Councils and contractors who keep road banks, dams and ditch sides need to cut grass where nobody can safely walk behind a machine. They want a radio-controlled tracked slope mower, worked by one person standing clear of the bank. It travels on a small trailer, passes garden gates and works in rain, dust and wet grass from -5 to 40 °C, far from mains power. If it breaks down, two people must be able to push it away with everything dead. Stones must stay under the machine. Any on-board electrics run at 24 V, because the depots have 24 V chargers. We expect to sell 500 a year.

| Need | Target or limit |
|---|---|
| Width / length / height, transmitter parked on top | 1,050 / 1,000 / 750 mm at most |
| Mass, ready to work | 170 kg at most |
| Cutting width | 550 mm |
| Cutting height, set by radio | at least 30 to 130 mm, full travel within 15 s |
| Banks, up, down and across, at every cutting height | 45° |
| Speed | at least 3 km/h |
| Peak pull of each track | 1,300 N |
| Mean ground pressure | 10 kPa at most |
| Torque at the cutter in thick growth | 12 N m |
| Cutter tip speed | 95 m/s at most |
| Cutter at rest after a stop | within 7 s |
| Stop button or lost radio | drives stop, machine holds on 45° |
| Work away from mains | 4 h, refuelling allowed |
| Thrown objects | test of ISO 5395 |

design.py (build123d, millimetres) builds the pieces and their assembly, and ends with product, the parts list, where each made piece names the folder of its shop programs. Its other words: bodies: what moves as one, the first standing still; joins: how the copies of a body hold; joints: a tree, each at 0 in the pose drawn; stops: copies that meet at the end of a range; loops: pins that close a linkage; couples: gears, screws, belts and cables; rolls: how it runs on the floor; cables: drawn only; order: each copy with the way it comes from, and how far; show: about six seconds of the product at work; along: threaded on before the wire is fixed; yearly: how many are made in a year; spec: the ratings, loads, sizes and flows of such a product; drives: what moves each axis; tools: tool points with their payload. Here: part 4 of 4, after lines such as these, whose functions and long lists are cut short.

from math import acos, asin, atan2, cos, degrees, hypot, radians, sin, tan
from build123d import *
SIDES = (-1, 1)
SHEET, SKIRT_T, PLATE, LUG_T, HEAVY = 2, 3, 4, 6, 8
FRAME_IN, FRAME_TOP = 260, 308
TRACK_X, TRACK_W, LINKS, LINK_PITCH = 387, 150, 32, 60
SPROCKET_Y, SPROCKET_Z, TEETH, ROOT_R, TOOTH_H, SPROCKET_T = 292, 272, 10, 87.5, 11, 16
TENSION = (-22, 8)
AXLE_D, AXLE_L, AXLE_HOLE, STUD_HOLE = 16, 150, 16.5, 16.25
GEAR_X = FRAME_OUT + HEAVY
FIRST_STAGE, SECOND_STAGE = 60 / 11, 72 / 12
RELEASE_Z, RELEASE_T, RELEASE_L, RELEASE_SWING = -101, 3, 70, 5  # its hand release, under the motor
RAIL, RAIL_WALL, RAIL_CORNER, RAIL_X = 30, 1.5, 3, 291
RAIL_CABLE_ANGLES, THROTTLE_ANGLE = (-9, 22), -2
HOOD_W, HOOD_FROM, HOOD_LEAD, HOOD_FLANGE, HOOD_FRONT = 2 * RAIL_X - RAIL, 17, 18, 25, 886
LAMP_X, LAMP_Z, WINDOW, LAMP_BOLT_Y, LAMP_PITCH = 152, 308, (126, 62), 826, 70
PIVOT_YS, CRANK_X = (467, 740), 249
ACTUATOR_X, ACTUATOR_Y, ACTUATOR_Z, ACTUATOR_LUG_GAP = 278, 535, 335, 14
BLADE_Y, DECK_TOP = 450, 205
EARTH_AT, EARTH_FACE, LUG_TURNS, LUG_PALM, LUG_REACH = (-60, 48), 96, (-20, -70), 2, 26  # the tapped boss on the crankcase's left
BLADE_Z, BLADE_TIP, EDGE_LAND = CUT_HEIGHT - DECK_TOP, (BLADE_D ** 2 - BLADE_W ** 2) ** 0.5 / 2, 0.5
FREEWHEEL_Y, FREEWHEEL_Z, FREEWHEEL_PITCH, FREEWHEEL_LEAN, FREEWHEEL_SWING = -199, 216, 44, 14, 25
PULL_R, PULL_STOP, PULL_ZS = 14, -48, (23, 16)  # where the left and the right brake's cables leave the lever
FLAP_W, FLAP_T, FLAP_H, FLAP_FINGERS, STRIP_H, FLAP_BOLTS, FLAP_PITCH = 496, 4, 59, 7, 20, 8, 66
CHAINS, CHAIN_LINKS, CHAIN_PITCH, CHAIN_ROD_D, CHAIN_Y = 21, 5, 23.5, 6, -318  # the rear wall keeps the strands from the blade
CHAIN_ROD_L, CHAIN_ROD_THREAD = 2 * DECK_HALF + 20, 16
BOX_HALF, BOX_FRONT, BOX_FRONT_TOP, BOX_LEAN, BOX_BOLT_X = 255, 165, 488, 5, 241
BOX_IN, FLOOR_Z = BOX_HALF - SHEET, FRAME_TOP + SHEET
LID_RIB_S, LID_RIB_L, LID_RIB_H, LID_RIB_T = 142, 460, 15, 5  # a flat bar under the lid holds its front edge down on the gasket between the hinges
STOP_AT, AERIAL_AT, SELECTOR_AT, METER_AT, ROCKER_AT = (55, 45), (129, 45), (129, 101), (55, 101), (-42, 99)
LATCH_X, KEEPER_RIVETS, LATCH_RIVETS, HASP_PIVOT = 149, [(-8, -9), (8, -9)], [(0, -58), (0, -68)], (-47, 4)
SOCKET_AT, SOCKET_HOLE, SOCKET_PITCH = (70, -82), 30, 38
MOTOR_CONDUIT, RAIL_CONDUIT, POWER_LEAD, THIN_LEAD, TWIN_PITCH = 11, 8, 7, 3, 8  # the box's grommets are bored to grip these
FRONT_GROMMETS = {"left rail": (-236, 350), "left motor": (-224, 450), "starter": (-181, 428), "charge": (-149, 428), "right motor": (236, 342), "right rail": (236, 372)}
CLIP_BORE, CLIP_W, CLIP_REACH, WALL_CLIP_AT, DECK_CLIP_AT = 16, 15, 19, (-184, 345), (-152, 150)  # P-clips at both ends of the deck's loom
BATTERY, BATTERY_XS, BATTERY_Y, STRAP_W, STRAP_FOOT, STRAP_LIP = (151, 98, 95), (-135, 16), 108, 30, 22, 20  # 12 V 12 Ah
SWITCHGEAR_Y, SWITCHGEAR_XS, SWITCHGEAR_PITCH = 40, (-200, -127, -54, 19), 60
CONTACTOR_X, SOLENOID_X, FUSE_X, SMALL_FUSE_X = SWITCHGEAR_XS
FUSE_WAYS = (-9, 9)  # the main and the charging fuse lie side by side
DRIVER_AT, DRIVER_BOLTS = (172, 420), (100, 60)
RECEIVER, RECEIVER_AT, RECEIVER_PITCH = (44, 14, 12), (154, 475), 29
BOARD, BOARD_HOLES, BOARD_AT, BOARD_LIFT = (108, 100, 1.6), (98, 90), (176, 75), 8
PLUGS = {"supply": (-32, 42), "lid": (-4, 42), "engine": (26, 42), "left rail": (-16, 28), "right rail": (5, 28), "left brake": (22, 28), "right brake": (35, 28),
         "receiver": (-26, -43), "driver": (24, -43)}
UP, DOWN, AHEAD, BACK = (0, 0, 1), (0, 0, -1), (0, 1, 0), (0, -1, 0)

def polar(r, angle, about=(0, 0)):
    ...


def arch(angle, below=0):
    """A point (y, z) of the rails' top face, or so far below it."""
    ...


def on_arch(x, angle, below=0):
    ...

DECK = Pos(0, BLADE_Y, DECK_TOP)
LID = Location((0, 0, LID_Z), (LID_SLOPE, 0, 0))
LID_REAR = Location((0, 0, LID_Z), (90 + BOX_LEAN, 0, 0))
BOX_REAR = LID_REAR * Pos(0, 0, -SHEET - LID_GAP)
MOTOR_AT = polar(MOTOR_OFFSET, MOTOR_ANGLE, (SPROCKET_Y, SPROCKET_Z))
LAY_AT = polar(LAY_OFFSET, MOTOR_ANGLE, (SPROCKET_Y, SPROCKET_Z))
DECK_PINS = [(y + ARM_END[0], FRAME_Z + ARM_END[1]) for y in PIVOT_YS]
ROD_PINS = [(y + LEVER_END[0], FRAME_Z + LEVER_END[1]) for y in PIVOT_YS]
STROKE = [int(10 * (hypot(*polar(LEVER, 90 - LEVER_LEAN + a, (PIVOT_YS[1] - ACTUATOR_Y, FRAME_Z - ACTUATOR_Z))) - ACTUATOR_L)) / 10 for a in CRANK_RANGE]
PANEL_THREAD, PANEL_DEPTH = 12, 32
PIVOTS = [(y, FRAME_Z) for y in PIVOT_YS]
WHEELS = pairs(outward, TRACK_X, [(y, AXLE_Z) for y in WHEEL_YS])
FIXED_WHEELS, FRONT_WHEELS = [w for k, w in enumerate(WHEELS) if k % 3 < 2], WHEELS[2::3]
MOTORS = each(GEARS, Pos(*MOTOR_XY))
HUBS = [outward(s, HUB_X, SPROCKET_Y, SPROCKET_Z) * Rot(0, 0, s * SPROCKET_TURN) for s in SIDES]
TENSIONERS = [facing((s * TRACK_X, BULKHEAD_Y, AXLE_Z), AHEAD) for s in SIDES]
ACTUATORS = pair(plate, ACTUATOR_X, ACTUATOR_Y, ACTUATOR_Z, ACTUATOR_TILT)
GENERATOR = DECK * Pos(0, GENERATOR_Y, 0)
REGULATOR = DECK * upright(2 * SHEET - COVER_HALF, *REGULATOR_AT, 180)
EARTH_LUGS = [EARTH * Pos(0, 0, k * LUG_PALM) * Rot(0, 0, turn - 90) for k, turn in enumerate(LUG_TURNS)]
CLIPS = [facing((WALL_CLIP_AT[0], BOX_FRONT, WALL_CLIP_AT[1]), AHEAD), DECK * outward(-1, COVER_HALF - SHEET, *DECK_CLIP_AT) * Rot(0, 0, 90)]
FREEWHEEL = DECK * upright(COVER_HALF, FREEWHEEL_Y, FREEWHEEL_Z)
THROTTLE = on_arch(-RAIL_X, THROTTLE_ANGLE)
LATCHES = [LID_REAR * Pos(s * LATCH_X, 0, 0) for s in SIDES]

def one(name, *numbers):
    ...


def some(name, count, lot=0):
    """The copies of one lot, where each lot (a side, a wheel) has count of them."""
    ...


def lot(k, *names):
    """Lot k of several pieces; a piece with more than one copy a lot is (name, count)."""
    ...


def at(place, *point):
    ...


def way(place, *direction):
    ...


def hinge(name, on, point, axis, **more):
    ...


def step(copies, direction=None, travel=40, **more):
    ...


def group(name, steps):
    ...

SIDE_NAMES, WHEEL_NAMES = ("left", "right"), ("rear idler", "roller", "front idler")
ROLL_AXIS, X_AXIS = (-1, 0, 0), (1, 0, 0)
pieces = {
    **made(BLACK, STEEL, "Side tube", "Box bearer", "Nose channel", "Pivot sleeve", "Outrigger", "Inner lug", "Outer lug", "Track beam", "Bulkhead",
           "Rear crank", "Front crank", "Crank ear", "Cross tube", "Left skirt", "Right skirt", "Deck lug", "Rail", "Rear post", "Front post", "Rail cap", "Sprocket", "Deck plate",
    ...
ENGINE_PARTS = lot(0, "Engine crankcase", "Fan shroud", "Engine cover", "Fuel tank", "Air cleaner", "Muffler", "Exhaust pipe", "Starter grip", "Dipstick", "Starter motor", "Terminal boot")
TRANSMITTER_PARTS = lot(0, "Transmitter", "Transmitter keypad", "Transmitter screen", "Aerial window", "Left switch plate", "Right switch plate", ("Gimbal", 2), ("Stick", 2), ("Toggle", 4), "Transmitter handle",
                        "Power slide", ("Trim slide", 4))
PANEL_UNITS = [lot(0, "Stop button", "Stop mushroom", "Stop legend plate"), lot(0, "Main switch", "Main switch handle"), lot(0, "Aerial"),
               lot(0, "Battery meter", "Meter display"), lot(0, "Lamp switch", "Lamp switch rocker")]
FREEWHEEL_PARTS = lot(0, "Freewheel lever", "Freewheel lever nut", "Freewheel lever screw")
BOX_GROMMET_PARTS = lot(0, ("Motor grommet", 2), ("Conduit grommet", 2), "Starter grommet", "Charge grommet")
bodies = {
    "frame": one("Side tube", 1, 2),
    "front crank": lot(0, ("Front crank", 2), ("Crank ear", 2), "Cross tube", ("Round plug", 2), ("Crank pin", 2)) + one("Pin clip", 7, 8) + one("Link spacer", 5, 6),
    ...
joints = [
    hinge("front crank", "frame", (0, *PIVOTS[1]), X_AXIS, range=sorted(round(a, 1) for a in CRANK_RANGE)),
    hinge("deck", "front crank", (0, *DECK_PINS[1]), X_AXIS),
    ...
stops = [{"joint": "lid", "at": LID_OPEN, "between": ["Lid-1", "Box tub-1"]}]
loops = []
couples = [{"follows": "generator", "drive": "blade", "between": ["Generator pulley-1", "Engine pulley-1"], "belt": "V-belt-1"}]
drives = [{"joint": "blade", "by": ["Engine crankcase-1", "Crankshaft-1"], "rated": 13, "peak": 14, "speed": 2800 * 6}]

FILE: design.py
joins = [
    *(["Deck plate-1", copy, "weld"] for copy in lot(0, "Left skirt", "Right skirt", ("Deck lug", 4), "Rear wall", "Cross rib", ("Long rib", 2))),  # all welds are MIG
    *([bar, copy, "weld"] for bar in lot(0, "Rear wall", "Cross rib") for copy in lot(0, "Left skirt", "Right skirt", ("Long rib", 2))),
    *([sheet, copy, "weld"] for sheet in lot(0, "Box tub", "Seal frame") for copy in some("Box side", 2)), *(["Box tub-1", copy, "weld"] for copy in lot(0, "Seal frame", ("Box nut", 4))),
    *([f"Box bearer-{k % 2 + 1}", copy, "weld"] for k, copy in enumerate(some("Crush sleeve", 4))),
    *(["Cross tube-1", copy, "weld"] for copy in lot(0, ("Front crank", 2), ("Crank ear", 2))),
    *(["Cross tube-1", copy, "press"] for copy in some("Round plug", 2)),
    *(["Blade adapter-1", copy, "press"] for copy in some("Drive pin", 2)),
    *(["Chain rod-1", copy, "linked"] for copy in some("Chain", CHAINS)),
    *(["Box tub-1", copy, "press"] for copy in lot(0, ("Standoff", 4), ("Floor nut", 10), "Clip stud")),
    *(["Deck plate-1", copy, "press"] for copy in some("Deck nut", 8)), ["Cover wall-1", "Clip stud-2", "press"],
    *(["Box tub-1", copy, "snap"] for copy in BOX_GROMMET_PARTS), *([f"Rail-{k + 1}", copy, "snap"] for k in (0, 1) for copy in some("Grommet", 2, k)),
    ["Lid-1", "Lid rib-1", "weld"],  # short stitches on alternate sides
    *(["Lid-1", copy, "snap"] for copy in lot(0, "Battery meter", "Lamp switch")),
    *([*lot(k, "Lamp", "Lamp lens"), "glue"] for k in (0, 1)), ["Battery meter-1", "Meter display-1", "glue"],  # bonded by their makers
    ["Generator cover-1", "Cover wall-1", "weld"], ["Box tub-1", "Lid gasket-1", "glue"], ["Seal frame-1", "Lid gasket-1", "glue"],
    *(["Battery strap-1", copy, "glue"] for copy in lot(0, "Battery pad", ("Side pad", 6))),
    ["Transmitter-1", "Generator cover-1", "rests"],  # only while parked: at work it is in the driver's hands
]
frame_steps = [step("Box bearer-1"), step("Side tube-1", (-1, 0, 0)), step(["Box bearer-2", "Nose channel-1"], UP, 60), step("Side tube-2", (1, 0, 0))]
canopy_steps, gear_steps, lift_steps = [step("Hood-1")], [], []

for k, (s, side) in enumerate(zip(SIDES, SIDE_NAMES)):
    out, back_in, n = (s, 0, 0), (-s, 0, 0), k + 1
    motor_parts = lot(k, "Gear case", "Motor flange", "Motor stator", "Motor end cap", "Motor end shield", "Brake magnet", ("Gearmotor bearing", 3), "Output bearing", "Output seal")
    front = 3 * k + 2
    bodies |= {
        f"{side} track": lot(k, "Output shaft", "Hub key", "Sprocket hub", "Sprocket", ("Sprocket bolt", 4), "Hub washer", "Hub nut"),
        f"{side} layshaft": lot(k, "Layshaft"),
        f"{side} motor": lot(k, "Armature", "Brake disc"),
        f"{side} brake release": lot(k, "Brake release arm"),
        f"{side} tensioner": lot(k, "Yoke", "Tension stud", ("Yoke spacer", 2)) + lot(front, ("Wheel bearing inner ring", 2), "Bearing spacer", ("Axle washer", 2), "Axle bolt", "Axle nut"),
        f"{side} tension nut": lot(k, "Tension nut"),
        **{f"{side} {name}": lot(3 * k + j, "Wheel", ("Wheel bearing outer ring", 2)) for j, name in enumerate(WHEEL_NAMES)},
        f"{side} rear crank": lot(k, "Rear crank"),
        f"{side} tie rod": lot(k, "Tie rod", ("Clevis", 2), ("Clevis nut", 2), "Clevis washer") + lot(front, "Link pin", "Pin clip"),
        f"{side} actuator": lot(k, "Actuator gearbox", "Actuator barrel"),
        f"{side} lift": lot(k, "Actuator rod"),
        f"{side} latch": lot(k, "Latch hasp"),
    }
    joints += [
        hinge(f"{side} track", "frame", (s * TRACK_X, SPROCKET_Y, SPROCKET_Z), ROLL_AXIS),
        hinge(f"{side} layshaft", "frame", (s * GEAR_X, *LAY_AT), ROLL_AXIS),
        hinge(f"{side} motor", "frame", (s * GEAR_X, *MOTOR_AT), ROLL_AXIS),
        hinge(f"{side} brake release", "frame", at(MOTORS[k], 0, 0, RELEASE_Z), way(MOTORS[k], *BACK), range=[0, RELEASE_SWING]),
        # The front axle's nut is slackened before this nut is turned, and then clamps the setting
        hinge(f"{side} tension nut", "frame", at(TENSIONERS[k]), BACK, range=[180 * mm for mm in TENSION], holds_by=lot(k, "Tension nut", "Tension stud")),
        {"name": f"{side} tensioner", "type": "slide", "on": "frame", "moves": f"{side} tensioner", "at": at(FRONT_WHEELS[k]), "axis": list(AHEAD), "range": list(TENSION)},
        *(hinge(f"{side} {name}", f"{side} tensioner" if j == 2 else "frame", at(WHEELS[3 * k + j]), ROLL_AXIS) for j, name in enumerate(WHEEL_NAMES)),
        hinge(f"{side} rear crank", "frame", (s * CRANK_X, *PIVOTS[0]), X_AXIS),
        hinge(f"{side} tie rod", "front crank", (s * CRANK_X, *ROD_PINS[1]), X_AXIS),
        hinge(f"{side} actuator", "frame", at(ACTUATORS[k]), X_AXIS),
        {"name": f"{side} lift", "type": "slide", "on": f"{side} actuator", "moves": f"{side} lift", "at": at(ACTUATORS[k], 140, 0, 0), "axis": way(ACTUATORS[k], *X_AXIS), "range": STROKE},
        hinge(f"{side} latch", "frame", at(LATCHES[k], 0, *HASP_PIVOT), X_AXIS, range=[0, 150], holds_by=lot(k, "Latch base", "Latch hasp")),
    ]
    loops += [{"between": [a, b], "at": [s * x, *p], "axis": list(X_AXIS)} for a, b, x, p in (
        (f"{side} lift", "front crank", ACTUATOR_X, ROD_PINS[1]), (f"{side} tie rod", f"{side} rear crank", CRANK_X, ROD_PINS[0]), (f"{side} rear crank", "deck", CRANK_X, DECK_PINS[0]))]
    couples += [
        {"follows": f"{side} layshaft", "drive": f"{side} track", "ratio": -SECOND_STAGE, "between": lot(k, "Layshaft", "Output shaft"), "unit": True},
        {"follows": f"{side} motor", "drive": f"{side} layshaft", "ratio": -FIRST_STAGE, "between": lot(k, "Armature", "Layshaft"), "unit": True},
        {"follows": f"{side} brake release", "drive": "freewheel", "ratio": RELEASE_SWING / FREEWHEEL_SWING, "cable": True},
        {"follows": f"{side} tensioner", "drive": f"{side} tension nut", "ratio": 2 / 360, "between": lot(k, "Tension stud", "Tension nut")},
        *({"follows": f"{side} {name}", "drive": f"{side} track", "between": [f"Wheel-{3 * k + j + 1}", f"Sprocket-{n}"], "belt": f"Track-{n}"} for j, name in enumerate(WHEEL_NAMES)),
    ]
    # 1.9 N m x 32.7 x 0.9; the peak is that of the driver's 70 A. Without current each brake holds 3.2 N m x 32.7 = 105 N m; a bank of 45 degrees asks 51.
    drives += [{"joint": f"{side} track", "by": lot(k, "Motor stator", "Armature"), "rated": 56, "peak": 125, "speed": 550, "brake": True},
               {"joint": f"{side} lift", "by": lot(k, "Actuator barrel", "Actuator rod"), "rated": 1500, "peak": 1500, "speed": 5, "brake": True}]
    joins += [
        *([f"Side tube-{n}", copy, "weld"] for copy in lot(0, ("Box bearer", 2), "Nose channel") + lot(k, ("Pivot sleeve", 2), "Motor plate", "Front leg", "Inner lug", "Outer lug") + some("Crush sleeve", 4, n)),
        *([leg, tube, "weld"] for leg, tube in zip(lot(k, "Motor plate", "Front leg"), some("Outrigger", 2, k))),
        *([f"Track beam-{n}", copy, "weld"] for copy in lot(k, ("Outrigger", 2), ("Bulkhead", 2))),
        *([f"Rail-{n}", copy, "weld"] for copy in one("Hood") + lot(k, "Rear post", "Front post", ("Rail cap", 2))),
        *([tube, foot, "weld"] for tube, foot in zip(lot(k, "Rear post", "Front post"), some("Post foot", 2, k))),
        [*lot(k, "Yoke", "Tension stud"), "weld"],
        *([f"Side tube-{n}", copy, "press"] for copy in some("Tube plug", 2, k)),
        *([f"Wheel-{w + 1}", copy, "press"] for w in range(3 * k, 3 * k + 3) for copy in some("Wheel bearing outer ring", 2, w)),  # their shoulders also trap the wheel
    ]
    frame_steps += [
        step(lot(k, ("Pivot sleeve", 2), "Motor plate", "Front leg", "Outer lug"), out), step(lot(k, "Inner lug"), UP), step(some("Outrigger", 2, k), out),
        step(some("Crush sleeve", 2, k) + some("Crush sleeve", 4, n), DOWN, 55),
        group(f"{side} beam", [step(lot(k, "Track beam")), step(some("Bulkhead", 2, k), DOWN, 90)]), step(f"@{side} beam", out),
    ]
    canopy_steps += [step(lot(k, "Rail"), out), step(lot(k, "Rear post", "Front post", ("Rail cap", 2)), out), step(some("Post foot", 2, k), DOWN)]
    gear_steps += [
        group(f"{side} yoke", [step(lot(k, "Yoke")), step(lot(k, "Tension stud"), BACK, 20)]),
        step(lot(k, "Tension nut"), DOWN, 70), step(f"@{side} yoke", AHEAD, 240),
    ]
    for w in range(3 * k, 3 * k + 3):
        inner, outer = (lot(2 * w + j, "Wheel bearing outer ring", "Wheel bearing inner ring") for j in (0, 1))
        spacers = some("Yoke spacer", 2, k) if w == front else some("Axle spacer", 2, w - k)
        gear_steps += [
            group(f"wheel {w + 1}", [step(lot(w, "Wheel")), step(inner, back_in), step(lot(w, "Bearing spacer"), out, 50), step(outer, out), step(spacers[0], back_in), step(spacers[1], out)]),
            step(f"@wheel {w + 1}", DOWN, 130), step(lot(2 * w + 1, "Axle washer"), out), step(lot(w, "Axle bolt"), out, AXLE_L + 10),
            step(lot(2 * w, "Axle washer"), back_in), step(lot(w, "Axle nut"), back_in, 38),
        ]
    gear_steps += [
        step(motor_parts + lot(k, "Armature", "Brake disc", "Brake release arm", "Layshaft", "Output shaft"), path=[[3 * s, 0, 0], [0, 0, 200]]),
        step(some("Gearbox screw", 4, k), out), step(lot(k, "Hub key"), way(HUBS[k], *X_AXIS), 10),
        step(lot(k, "Sprocket hub"), out, 80), step(lot(k, "Sprocket"), out, 60), step(lot(k, ("Sprocket bolt", 4), "Hub washer"), out), step(lot(k, "Hub nut"), out),
        step(lot(k, "Track"), in_place="wound"),  # it is endless, and levered on with the front wheel run back
    ]
    pins = lot(3 * k, "Link pin") + lot(3 * k + 1, "Link pin")
    lift_steps += [
        step(some("Link spacer", 2, k), BACK), step(pins, back_in, 30), step([p.replace("Link pin", "Pin clip") for p in pins], BACK, 20),
        step(lot(k, "Actuator gearbox", "Actuator barrel", "Actuator rod"), path=[[0, -30, 0], [0, 0, 150]], turn={"at": [0, *ROD_PINS[1]], "axis": list(ROLL_AXIS), "angle": 15}),
        step(lot(k, "Actuator pin"), back_in, 40),
        group(f"{side} rod", [step(lot(k, "Tie rod")), *(step(lot(2 * k + j, name), (BACK, AHEAD)[j]) for name in ("Clevis nut", "Clevis") for j in (0, 1))]),
        step(f"@{side} rod", path=[[0, -14, 0], [0, 0, 150]]), step(lot(front, "Link pin"), back_in), step(lot(k, "Clevis washer"), out, 10), step(lot(front, "Pin clip"), BACK, 20),
        step(f"Link spacer-{5 + k}", AHEAD), step(lot(k, "Crank pin"), back_in, 65), step(one("Pin clip", 7 + k, 9 + k), BACK, 20),
    ]

order = [
    *frame_steps,
    step(one("Tube plug", 1, 3), BACK), step(one("Tube plug", 2, 4), AHEAD),
    step(lot(0, ("Lamp", 2), ("Lamp lens", 2)), UP, 80), step(some("Lamp bolt", 4), DOWN, 60), step(some("Lamp nut", 4), UP, 60),
    *gear_steps,
    group("front crank", [step("Cross tube-1"), *(step(lot(k, name), (s, 0, 0), 70) for name in ("Front crank", "Crank ear") for k, s in enumerate(SIDES)),
                          *(step([f"Pivot bush-{2 * k + 2}", f"Round plug-{k + 1}"], (s, 0, 0), 20) for k, s in enumerate(SIDES))]),
    step("@front crank", UP, 150),
    *(part for k, s in enumerate(SIDES) for part in (
        step(f"Pivot bush-{2 * k + 1}", (-s, 0, 0)), step(lot(k, "Rear crank"), (-s, 0, 0)), step(some("Pivot washer", 2, k), (-s, 0, 0)), step(some("Pivot bolt", 2, k), (-s, 0, 0), 70),
        step(some("Pivot nut", 2, k), (s, 0, 0), 19))),
    group("box", [
        step("Box tub-1"), step(lot(0, ("Standoff", 4), ("Floor nut", 10)), DOWN, 15), step(some("Box nut", 4), UP, 15), step("Clip stud-1", BACK, 15),
        step("Seal frame-1", ROLL_AXIS, 2 * BOX_HALF), step("Box side-1", ROLL_AXIS), step("Box side-2", X_AXIS),
        step(BOX_GROMMET_PARTS + one("Loom clip"), AHEAD, 15), step("Clip nut-1", AHEAD, 15), step("Lid gasket-1", UP),
        step(lot(0, ("Latch base", 2), ("Latch hasp", 2), "Charging socket"), way(LID_REAR, *UP)), step(some("Socket screw", 4), way(LID_REAR, *UP)),
        step(lot(0, ("Latch rivet", 4), ("Socket nut", 4)), way(LID_REAR, *DOWN), 12),
        step(lot(0, "Contactor", "Starter solenoid", "Main fuse", "Small fuse", "Control board"), UP, 200), step(one("Floor screw", *range(3, 11)) + some("Board screw", 4), UP, 200),
        step(lot(0, "Motor driver", "Receiver"), path=[[0, -30, 0], [0, 0, 130]]), step(some("Wall screw", 4), AHEAD),
        step(some("Receiver screw", 2), BACK), step(some("Receiver nut", 2), AHEAD),
    ]),
    step("@box", UP, 200), step(some("Box bolt", 4), DOWN, 70),
    group("deck", [
        step("Deck plate-1"), step(some("Deck nut", 4), UP), step(some("Deck nut", 4, 1), DOWN), step(lot(0, "Rear wall", "Cross rib"), DOWN), step(some("Long rib", 2), DOWN, 90),
        step(lot(0, "Left skirt", "Right skirt"), DOWN, 100), step(some("Deck lug", 4), UP),
        step(lot(0, "Generator stator", "Generator rotor"), UP), step(some("Generator bolt", 4), DOWN), step(some("Generator washer", 4), UP), step(some("Generator nut", 4), UP),
        step(ENGINE_PARTS + one("Crankshaft"), UP, 80), step(some("Engine bolt", 3), DOWN), *(step(copy, ROLL_AXIS, 20) for copy in lot(0, ("Earth lug", 2), "Earth bolt")),
        step(lot(0, "Crankshaft key", "Generator key"), X_AXIS, 10), step(lot(0, "Engine pulley", "Generator pulley"), DOWN, 70), step("Pulley washer-1", DOWN), step("Pulley bolt-1", DOWN),
        step("V-belt-1", in_place="wound"),  # it is endless, and laid on with the generator slid forward
        step("Belt shield-1", DOWN, 70), step(some("Shield screw", 4), DOWN),
        group("adapter", [step("Blade adapter-1"), step(some("Drive pin", 2), DOWN, 20)]), step("@adapter", DOWN), step("Blade-1", DOWN), step("Blade washer-1", DOWN), step("Blade bolt-1", DOWN, 50),
        step("Front flap-1", AHEAD), step("Clamp strip-1", AHEAD), step(some("Flap bolt", FLAP_BOLTS), AHEAD), step(some("Flap nut", FLAP_BOLTS), BACK, 15),
        step(some("Chain", CHAINS), DOWN), step("Chain rod-1", X_AXIS, CHAIN_ROD_L + 10),
        *(step(lot(k, "Chain rod nut"), (s, 0, 0), 35) for k, s in enumerate(SIDES)),
        group("cover", [step("Cover wall-1"), step("Clip stud-2", X_AXIS, 20), step("Generator cover-1", UP, 60), step("Regulator-1", X_AXIS), step(lot(0, ("Regulator screw", 2)) + one("Loom clip", 2), ROLL_AXIS),
                        step("Clip nut-2", ROLL_AXIS), step(one("Freewheel lever base") + FREEWHEEL_PARTS, X_AXIS), step(some("Freewheel screw", 2), ROLL_AXIS)]),
        step("@cover", UP, 260), step(some("Cover screw", 4), UP),
    ]),
    step("@deck", DOWN, 620),  # the frame is hoisted and lowered over it
    *lift_steps,
    *(step(copy, path=[[0, 0, 71], [0, -10, 0], [0, 0, 130]]) for copy in some("Battery", 2)),
    group("strap", [step("Battery strap-1"), step("Battery pad-1", DOWN, 110), step(some("Side pad", 6), DOWN, 110)]),
    step("@strap", path=[[0, 0, 30], [0, -15, 0], [0, 0, 75], [10, 0, 0], [0, 0, 100]]), step(some("Floor screw", 2), UP, 200),
    group("lid", [step("Lid-1"), step("Lid rib-1", way(LID, *DOWN)), *(step(parts, way(LID, *UP), 60) for parts in PANEL_UNITS), step(some("Panel nut", 3), way(LID, *DOWN)),
                  step(some("Latch keeper", 2), way(LID_REAR, *UP)), step(some("Keeper rivet", 4), way(LID_REAR, *UP))]),
    step("@lid", UP, 100), step(some("Hinge friction washer", 2), UP, 20),
    *(part for k, s in enumerate(SIDES) for part in (*(step(copy, (-s, 0, 0), 20) for copy in lot(k, "Hinge washer", ("Hinge spring washer", 2), "Hinge bolt")), step(lot(k, "Hinge nut"), (s, 0, 0), 15))),
    group("canopy", canopy_steps + [step(one("Grommet", 1 + j, 3 + j), way(on_arch(0, a), *DOWN), 15) for j, a in enumerate(RAIL_CABLE_ANGLES)]),
    step("@canopy", path=[[0, 0, 150], [0, 40, 0], [0, 0, 200]]), step(some("Foot bolt", 8), DOWN, 75),
    step(lot(0, "Throttle base", "Throttle lever", "Throttle screw"), UP), step("Throttle bolt-1", ROLL_AXIS, 50), step("Throttle nut-1", X_AXIS, 15),
    step(TRANSMITTER_PARTS, UP, 100),
]


def cable(d, finish, *stations):
    """Each station is a point, or a point and its heading; a body's name puts the stations after it on that body."""
    body, points = "frame", []
    for station in stations:
        if isinstance(station, str):
            body = station
        else:
            points.append((body, Vector(station[:3]), Vector(station[3]) if station[3:] else None))
    legs = [(b[1] - a[1]).normalized() for a, b in zip(points, points[1:])]
    headings = [(given or before + after).normalized() for (_, _, given), before, after in zip(points, legs[:1] + legs, legs + legs[-1:])]
    return {"d": d, "finish": finish, "through": [[on, [round(v, 1) for v in p], [round(v, 3) for v in h]] for (on, p, _), h in zip(points, headings)]}


def plug(name):
    return (BOARD_AT[0] + PLUGS[name][0], BOARD_AT[1] + PLUGS[name][1], FRAME_TOP + BOARD_LIFT + BOARD[2], UP)


def pole(k, sign, heading, shift=0):
    return (BATTERY_XS[k] + 55 * sign + shift, BATTERY_Y - 34, FLOOR_Z + BATTERY[2] + 6, heading)


def stud(x, height, heading, y=0):
    return (x, SWITCHGEAR_Y + y, FLOOR_Z + height, heading)


def driver_terminal(x, heading=BACK):
    return (DRIVER_AT[0] + x, BOX_FRONT - SHEET - 20, DRIVER_AT[1] - 44, heading)


def regulator_terminal(z, heading):
    return (*at(REGULATOR, -53, -z, 8), heading)


def grommet(name, x=0):
    return (FRONT_GROMMETS[name][0] + x, BOX_FRONT - 1, FRONT_GROMMETS[name][1], AHEAD)


def to_lid(device, depth, x):
    """Up to the lid's hinge, where a lead has its slack behind the rib's swing, and back under the lid to a device."""
    return [(x + 70, 110, 466), "lid", at(LID, x + 4, LID_RIB_S - 12, -LID_RIB_H - 11), (*at(LID, device[0], device[1] + 6, -depth - 2), way(LID, -0.4, -1, 0.2))]


def panel_lead(d, device, depth, x):
    return cable(d, BLACK_LEAD, plug("lid"), (plug("lid")[0], 106, 366), (x + 72, 70, 420), *to_lid(device, depth, x))


def to_motor(s):
    """A motor's conduit, which also holds its brake's lead."""
    if s < 0:
        return [(118, 112, 402), (70, 116, 423), (-160, 113, 426), (-208, 126, 440), grommet("left motor"), (-226, 215, 456), (-215, 249, 444), (-198, 260, 417, (0.4, 0, -1))]
    return [(166, 79, 381), (204, 52, 366), (242, 75, 349), grommet("right motor"),
            (243, 197, 357), (268, 208, 420, (0, 0.2, 1)), (244, 238, 464), (206, 271, 464), (188, 296, 438), (184, 300, 406, (0, -0.2, -1))]


def release_cable(k, *between):
    """From the freewheel lever through its base's stop, and through the stop under a motor to that brake's release arm."""
    pull = way(MOTORS[k], *UP)
    return cable(4, BLACK_LEAD, "freewheel", (*at(FREEWHEEL, -PULL_R, -26.5, PULL_ZS[k]), DOWN), "deck", (*at(FREEWHEEL, -PULL_R, PULL_STOP, PULL_ZS[k]), DOWN), *between,
                 "frame", (*at(MOTORS[k], -RELEASE_L, 0, -114), pull), f"{SIDE_NAMES[k]} brake release", (*at(MOTORS[k], -RELEASE_L, 0, RELEASE_Z - RELEASE_T / 2), pull))


def earth_lug(k):
    return (*at(EARTH_LUGS[k], LUG_REACH, 0, 4.4), way(EARTH_LUGS[k], *ROLL_AXIS))


def through_rail(s):
    """A side's conduit, which holds its actuator's and its lamp's leads: out of the box, up before the post and forward inside the rail."""
    first, last = RAIL_CABLE_ANGLES
    name = f"{SIDE_NAMES[s > 0]} rail"
    z = FRONT_GROMMETS[name][1]
    inside = [(235, 132, 370)] if s > 0 else [(84, 44, 402), (0, 52, 421), (-185, 58, 423), (-238, 70, 396), (-239, 112, 355)]
    return [*inside, grommet(name), (s * 245, 193, z + 12), (s * 268, 200, 418), (s * 278, 203, 466), (s * RAIL_X, *arch(first, RAIL), (0, *polar(1, 58 - first))),
            *((s * RAIL_X, *arch(a, below), (0, *polar(1, -a))) for a, below in ((first + 1.8, RAIL / 2), (THROTTLE_ANGLE, RAIL - 7), (10, RAIL - 7), (last - 1.8, RAIL / 2))),
            (s * RAIL_X, *arch(last, RAIL), (0, *polar(1, -58 - last)))]


def loom(r, angle):
    """A core of the deck's loom, which hangs slack between its two clips; r and angle give its place in the bundle."""
    wall, deck = (at(clip, CLIP_REACH, 0, CLIP_BORE / 2 + SHEET) for clip in CLIPS)
    across, up = polar(r, angle)
    path = [(*wall, -90), (-166, 175, 288, -88), (-166, 215, 245, 0), (-154, 257, 288, 70), (*deck, 0)]
    stations = [(x + across, *polar(up, a + 90, (y, z)), (0, *polar(1, a))) for x, y, z, a in path]
    return [*stations[:-1], "deck", stations[-1]]


RED_LEAD, BLACK_LEAD, CONDUIT = "#b02020 rubber", "black rubber", "#232326 rubber"
PLUS, MINUS = 1, -1
MAIN_WAY, CHARGE_WAY = FUSE_WAYS

# Supply rails
#   24 V, 150 A: two 12 V batteries in series, main fuse, contactor, motor driver (62 A, 140 A peak; 16 mm2, 105 C). Also behind the main fuse:
#     solenoid and starter motor (40 A for seconds, 16 mm2), whose current returns from the engine's earth bolt. Both batteries always carry the same current.
#   28 V, 36 A: generator, regulator, its own 50 A fuse, the batteries' side of the main fuse (10 mm2); it returns by the same earth bolt.
#     The board reads the engine's speed from the ignition lead and switches the regulator off in thick growth.
#   24 V, 15 A: behind the main fuse, the small fuse, charging socket and board (2.5 mm2, XT60 plug). Behind the board's own 10 A fuse and the
#     main switch (1.25 mm2): meter and lamps (1.5 A); behind the stop button and the self-holding relay K5: the contactor's coil and all other relays.
#   5 V, 1 A: the board's converter; processor, receiver and the driver's inputs.
# Track motors (31 A, 70 A peak): one bridge of the driver each, 2 x 6 mm2 in conduit. Brakes (0.75 A each): lifted by K6, 2 x 0.5 mm2 in the same conduit.
# Actuators (2.1 A each): K1 and K2, 2 x 1 mm2 through the rails. Starter solenoid: K3. Ignition: earthed by K4 at rest, and by the stop button.
# The stop button, a lost radio link or a blown fuse drops K5: drives and lift are dead, the brakes close and the engine stops. K5 stays off when
# the button is released, until the driver arms it from the transmitter with both sticks centred.
# Leads of several cores are drawn as one cable, and their plugs, ties and lugs, but for the earth's, are left off
cables = [
    cable(POWER_LEAD, RED_LEAD, pole(0, PLUS, (1, 0, 0.7)), pole(1, MINUS, (1, 0, -0.7))),
    cable(POWER_LEAD, RED_LEAD, pole(1, PLUS, (-1, -0.5, 0.4)), (24, 44, 412), (-24, 33, 384), stud(FUSE_X + 15, 32, DOWN, MAIN_WAY)),
    cable(POWER_LEAD, RED_LEAD, stud(FUSE_X - 15, 32, UP, MAIN_WAY), (-88, 30, 394), (-148, 30, 408), stud(CONTACTOR_X + 11, 76, (-0.6, 0, -1))),
    cable(POWER_LEAD, RED_LEAD, stud(CONTACTOR_X - 11, 76, UP), (-191, 48, 420), (-120, 72, 433), (0, 84, 432), (90, 98, 423), (132, 108, 388), driver_terminal(-22, (0.2, 1, 0))),
    cable(POWER_LEAD, BLACK_LEAD, pole(0, MINUS, (1, 0.3, 0.7)), (-140, 92, 421), (0, 98, 420), (86, 104, 419), (120, 116, 388), driver_terminal(-34, (0.5, 1, 0))),
    cable(POWER_LEAD, RED_LEAD, stud(FUSE_X - 15, 32, (-0.1, 0.1, 1), MAIN_WAY), (-72, 36, 380), (-92, 39, 394), stud(SOLENOID_X + 11, 64, (-0.3, 0, -1))),
    cable(4, RED_LEAD, stud(FUSE_X - 15, 32, (0.6, 0, 1), MAIN_WAY), (-30, 26, 358), stud(SMALL_FUSE_X - 15, 32, (1, 0.3, -1))),
    cable(THIN_LEAD, RED_LEAD, (*at(BOX_REAR, SOCKET_AT[0] - 6, SOCKET_AT[1], -24), (-0.5, 1, 0)), (50, 50, 362), stud(SMALL_FUSE_X + 15, 32, (-0.3, -0.4, -1))),
    cable(THIN_LEAD, BLACK_LEAD, (*at(BOX_REAR, SOCKET_AT[0] + 6, SOCKET_AT[1], -24), (1, 1, 0)), (108, 62, 370), driver_terminal(-34, AHEAD)),
    cable(THIN_LEAD, RED_LEAD, plug("supply"), (130, 100, 352), (98, 52, 347), stud(SMALL_FUSE_X + 15, 32, (-1, -0.3, -0.3))),
    cable(THIN_LEAD, BLACK_LEAD, plug("supply"), (141, 122, 362), driver_terminal(-34, AHEAD)),
    cable(4, BLACK_LEAD, plug("engine"), (186, 96, 356), (100, 50, 388), (-146, 50, 388), stud(CONTACTOR_X, 70, (-1, 0, -0.6), 11)),
    cable(4, BLACK_LEAD, plug("engine"), (184, 90, 350), (100, 52, 382), (-78, 52, 382), stud(SOLENOID_X, 58, (-1, 0, -0.8), 11)),
    cable(4, BLACK_LEAD, plug("driver"), (204, 70, 360), driver_terminal(36, AHEAD)),
    cable(4, BLACK_LEAD, plug("receiver"), (132, 60, 385), (106, 128, 440), (RECEIVER_AT[0] - RECEIVER[0] / 2, BOX_FRONT - SHEET - 6, RECEIVER_AT[1] - 3, X_AXIS)),
    cable(2, BLACK_LEAD, (RECEIVER_AT[0] + RECEIVER[0] / 2, BOX_FRONT - SHEET - 6, RECEIVER_AT[1], X_AXIS), (198, 150, 465), (222, 130, 462), *to_lid(AERIAL_AT, PANEL_THREAD, 140)[:-1],
          at(LID, 156, 90, -24), (*at(LID, AERIAL_AT[0], AERIAL_AT[1] + 6, -PANEL_THREAD - 1), way(LID, -0.6, -1, 0.4))),
    panel_lead(5, STOP_AT, PANEL_DEPTH, 92), panel_lead(5, SELECTOR_AT, PANEL_DEPTH, 156), panel_lead(3, METER_AT, 14, 84), panel_lead(4, ROCKER_AT, 29, 30),

    cable(MOTOR_CONDUIT, CONDUIT, driver_terminal(-10, (-0.7, -1, 0)), *to_motor(-1)),
    cable(MOTOR_CONDUIT, CONDUIT, driver_terminal(2, (-0.3, -1, 0)), *to_motor(1)),
    cable(THIN_LEAD, BLACK_LEAD, plug("left brake"), (180, 106, 358), *to_motor(-1)),
    cable(THIN_LEAD, BLACK_LEAD, plug("right brake"), (196, 104, 356), (172, 100, 378), *to_motor(1)),
    cable(RAIL_CONDUIT, CONDUIT, plug("left rail"), (144, 82, 362), *through_rail(-1),
          (-276, 682, 412), (-246, 630, 392), (-238, 580, 384), "left actuator", (*at(ACTUATORS[0], 25, 42, 22), (-1, -0.6, 0))),
    cable(RAIL_CONDUIT, CONDUIT, plug("right rail"), (186, 100, 348), (212, 104, 366), *through_rail(1),
          (304, 677, 411), (320, 606, 389), "right actuator", (*at(ACTUATORS[1], 25, 42, 22), (-1, -0.6, 0))),
    *(cable(4, BLACK_LEAD, plug(f"{side} rail"), *inside, *through_rail(s), (s * 274, 700, 420), (s * 235, 790, 400), (s * 200, 822, 336),
            (s * (LAMP_X + 40), HOOD_FRONT - 32, LAMP_Z + 10, AHEAD))
      for s, side, inside in zip(SIDES, SIDE_NAMES, ([(144, 82, 362)], [(186, 100, 348), (212, 104, 366)]))),

    cable(POWER_LEAD, BLACK_LEAD, stud(SOLENOID_X - 11, 64, UP), (-146, 56, 424), (-182, 125, 434), grommet("starter", -TWIN_PITCH / 2), (-180, 193, 407), *loom(4.1, 210),
          (-148, 370, 348), (-157, 424, 342), (-159, BLADE_Y - 10, DECK_TOP + 104, DOWN)),
    cable(POWER_LEAD, BLACK_LEAD, pole(0, MINUS, (0.2, 1, 0.8)), (-179, 122, 426), grommet("starter", TWIN_PITCH / 2), (-173, 193, 407), *loom(4.1, 330), (-120, 352, 322), earth_lug(0)),
    cable(POWER_LEAD, RED_LEAD, stud(FUSE_X - 15, 32, UP, CHARGE_WAY), (-72, 48, 404), (-108, 90, 440), (-147, 134, 432), grommet("charge", -TWIN_PITCH / 2), (-157, 195, 406), *loom(4.1, 90),
          (-144, 355, 335), (-119, 372, 354), (-99, 349, 372), regulator_terminal(-12, (-0.5, -1, 0))),
    # One lead of two cores, which part behind the loom: to the ignition and to the regulator's switching input
    *(cable(THIN_LEAD, BLACK_LEAD, plug("engine"), (190, 102, 352), (104, 104, 423), (-110, 112, 433), grommet("charge", TWIN_PITCH / 2), (-150, 190, 404), *loom(6, 30), *end)
      for end in ([(-112, 362, 326), (-76, BLADE_Y - 46, DECK_TOP + 100, (1, 0.6, 0))], [(-126, 338, 358, UP), regulator_terminal(0, BACK)])),
    cable(POWER_LEAD, BLACK_LEAD, "deck", regulator_terminal(-14, (0.3, 1, -0.4)), (-108, 330, 335), (-104, 332, 286), earth_lug(1)),
    cable(8, BLACK_LEAD, "deck", (*at(REGULATOR, -48, -8, 14), X_AXIS), (*at(GENERATOR, -52, 22, 148), (1, -0.3, -0.6))),

    cable(5, BLACK_LEAD, (*at(THROTTLE, -14, -27, 13), (0.45, -0.8, -0.1)), (-262, 250, 535), (-212, 208, 480), (-172, 204, 420), (-146, 246, 396),
          "deck", (-143, 391, 392), (-120, 500, 366), (-90, 590, 330), (-74, BLADE_Y + 180, DECK_TOP + 102, (0.3, 1, -0.8))),
    release_cable(0, (148, 212, 334), (136, 186, 324), (96, 180, 318, ROLL_AXIS), "frame", (-96, 180, 310, ROLL_AXIS), (-140, 200, 306), (-154, 240, 302), (-154, 272, 300)),
    release_cable(1, (146, 226, 322), (150, 250, 286), (152, 278, 292)),
]

product = {
    "name": "Remote-controlled tracked slope mower",
    "yearly": 500,
    "pieces": pieces, "bodies": bodies, "joins": joins, "joints": joints, "stops": stops, "loops": loops, "couples": couples, "drives": drives, "cables": cables, "order": order,
    "tools": [{"on": "Blade-1", "at": at(DECK, 0, 0, BLADE_Z), "payload_kg": 0}],
    "rolls": {"along": list(AHEAD), "wheels": []},
    "show": [
        {"move": {"left lift": -36, "blade": 720}, "seconds": 1.5},
        {"move": {"left track": 360, "right track": 360, "roll": TEETH * LINK_PITCH, "blade": 3600}, "seconds": 2.5, "steady": True},
        {"move": {"left lift": 5, "blade": 4320}, "seconds": 1.5},
    ],
    "spec": {"size": [924, 892, 639], "grams": 154000, "volts": 24,
             "loads": [{"joint": "left track", "newton_metres": 125}, {"joint": "blade", "newton_metres": 12}]},
}
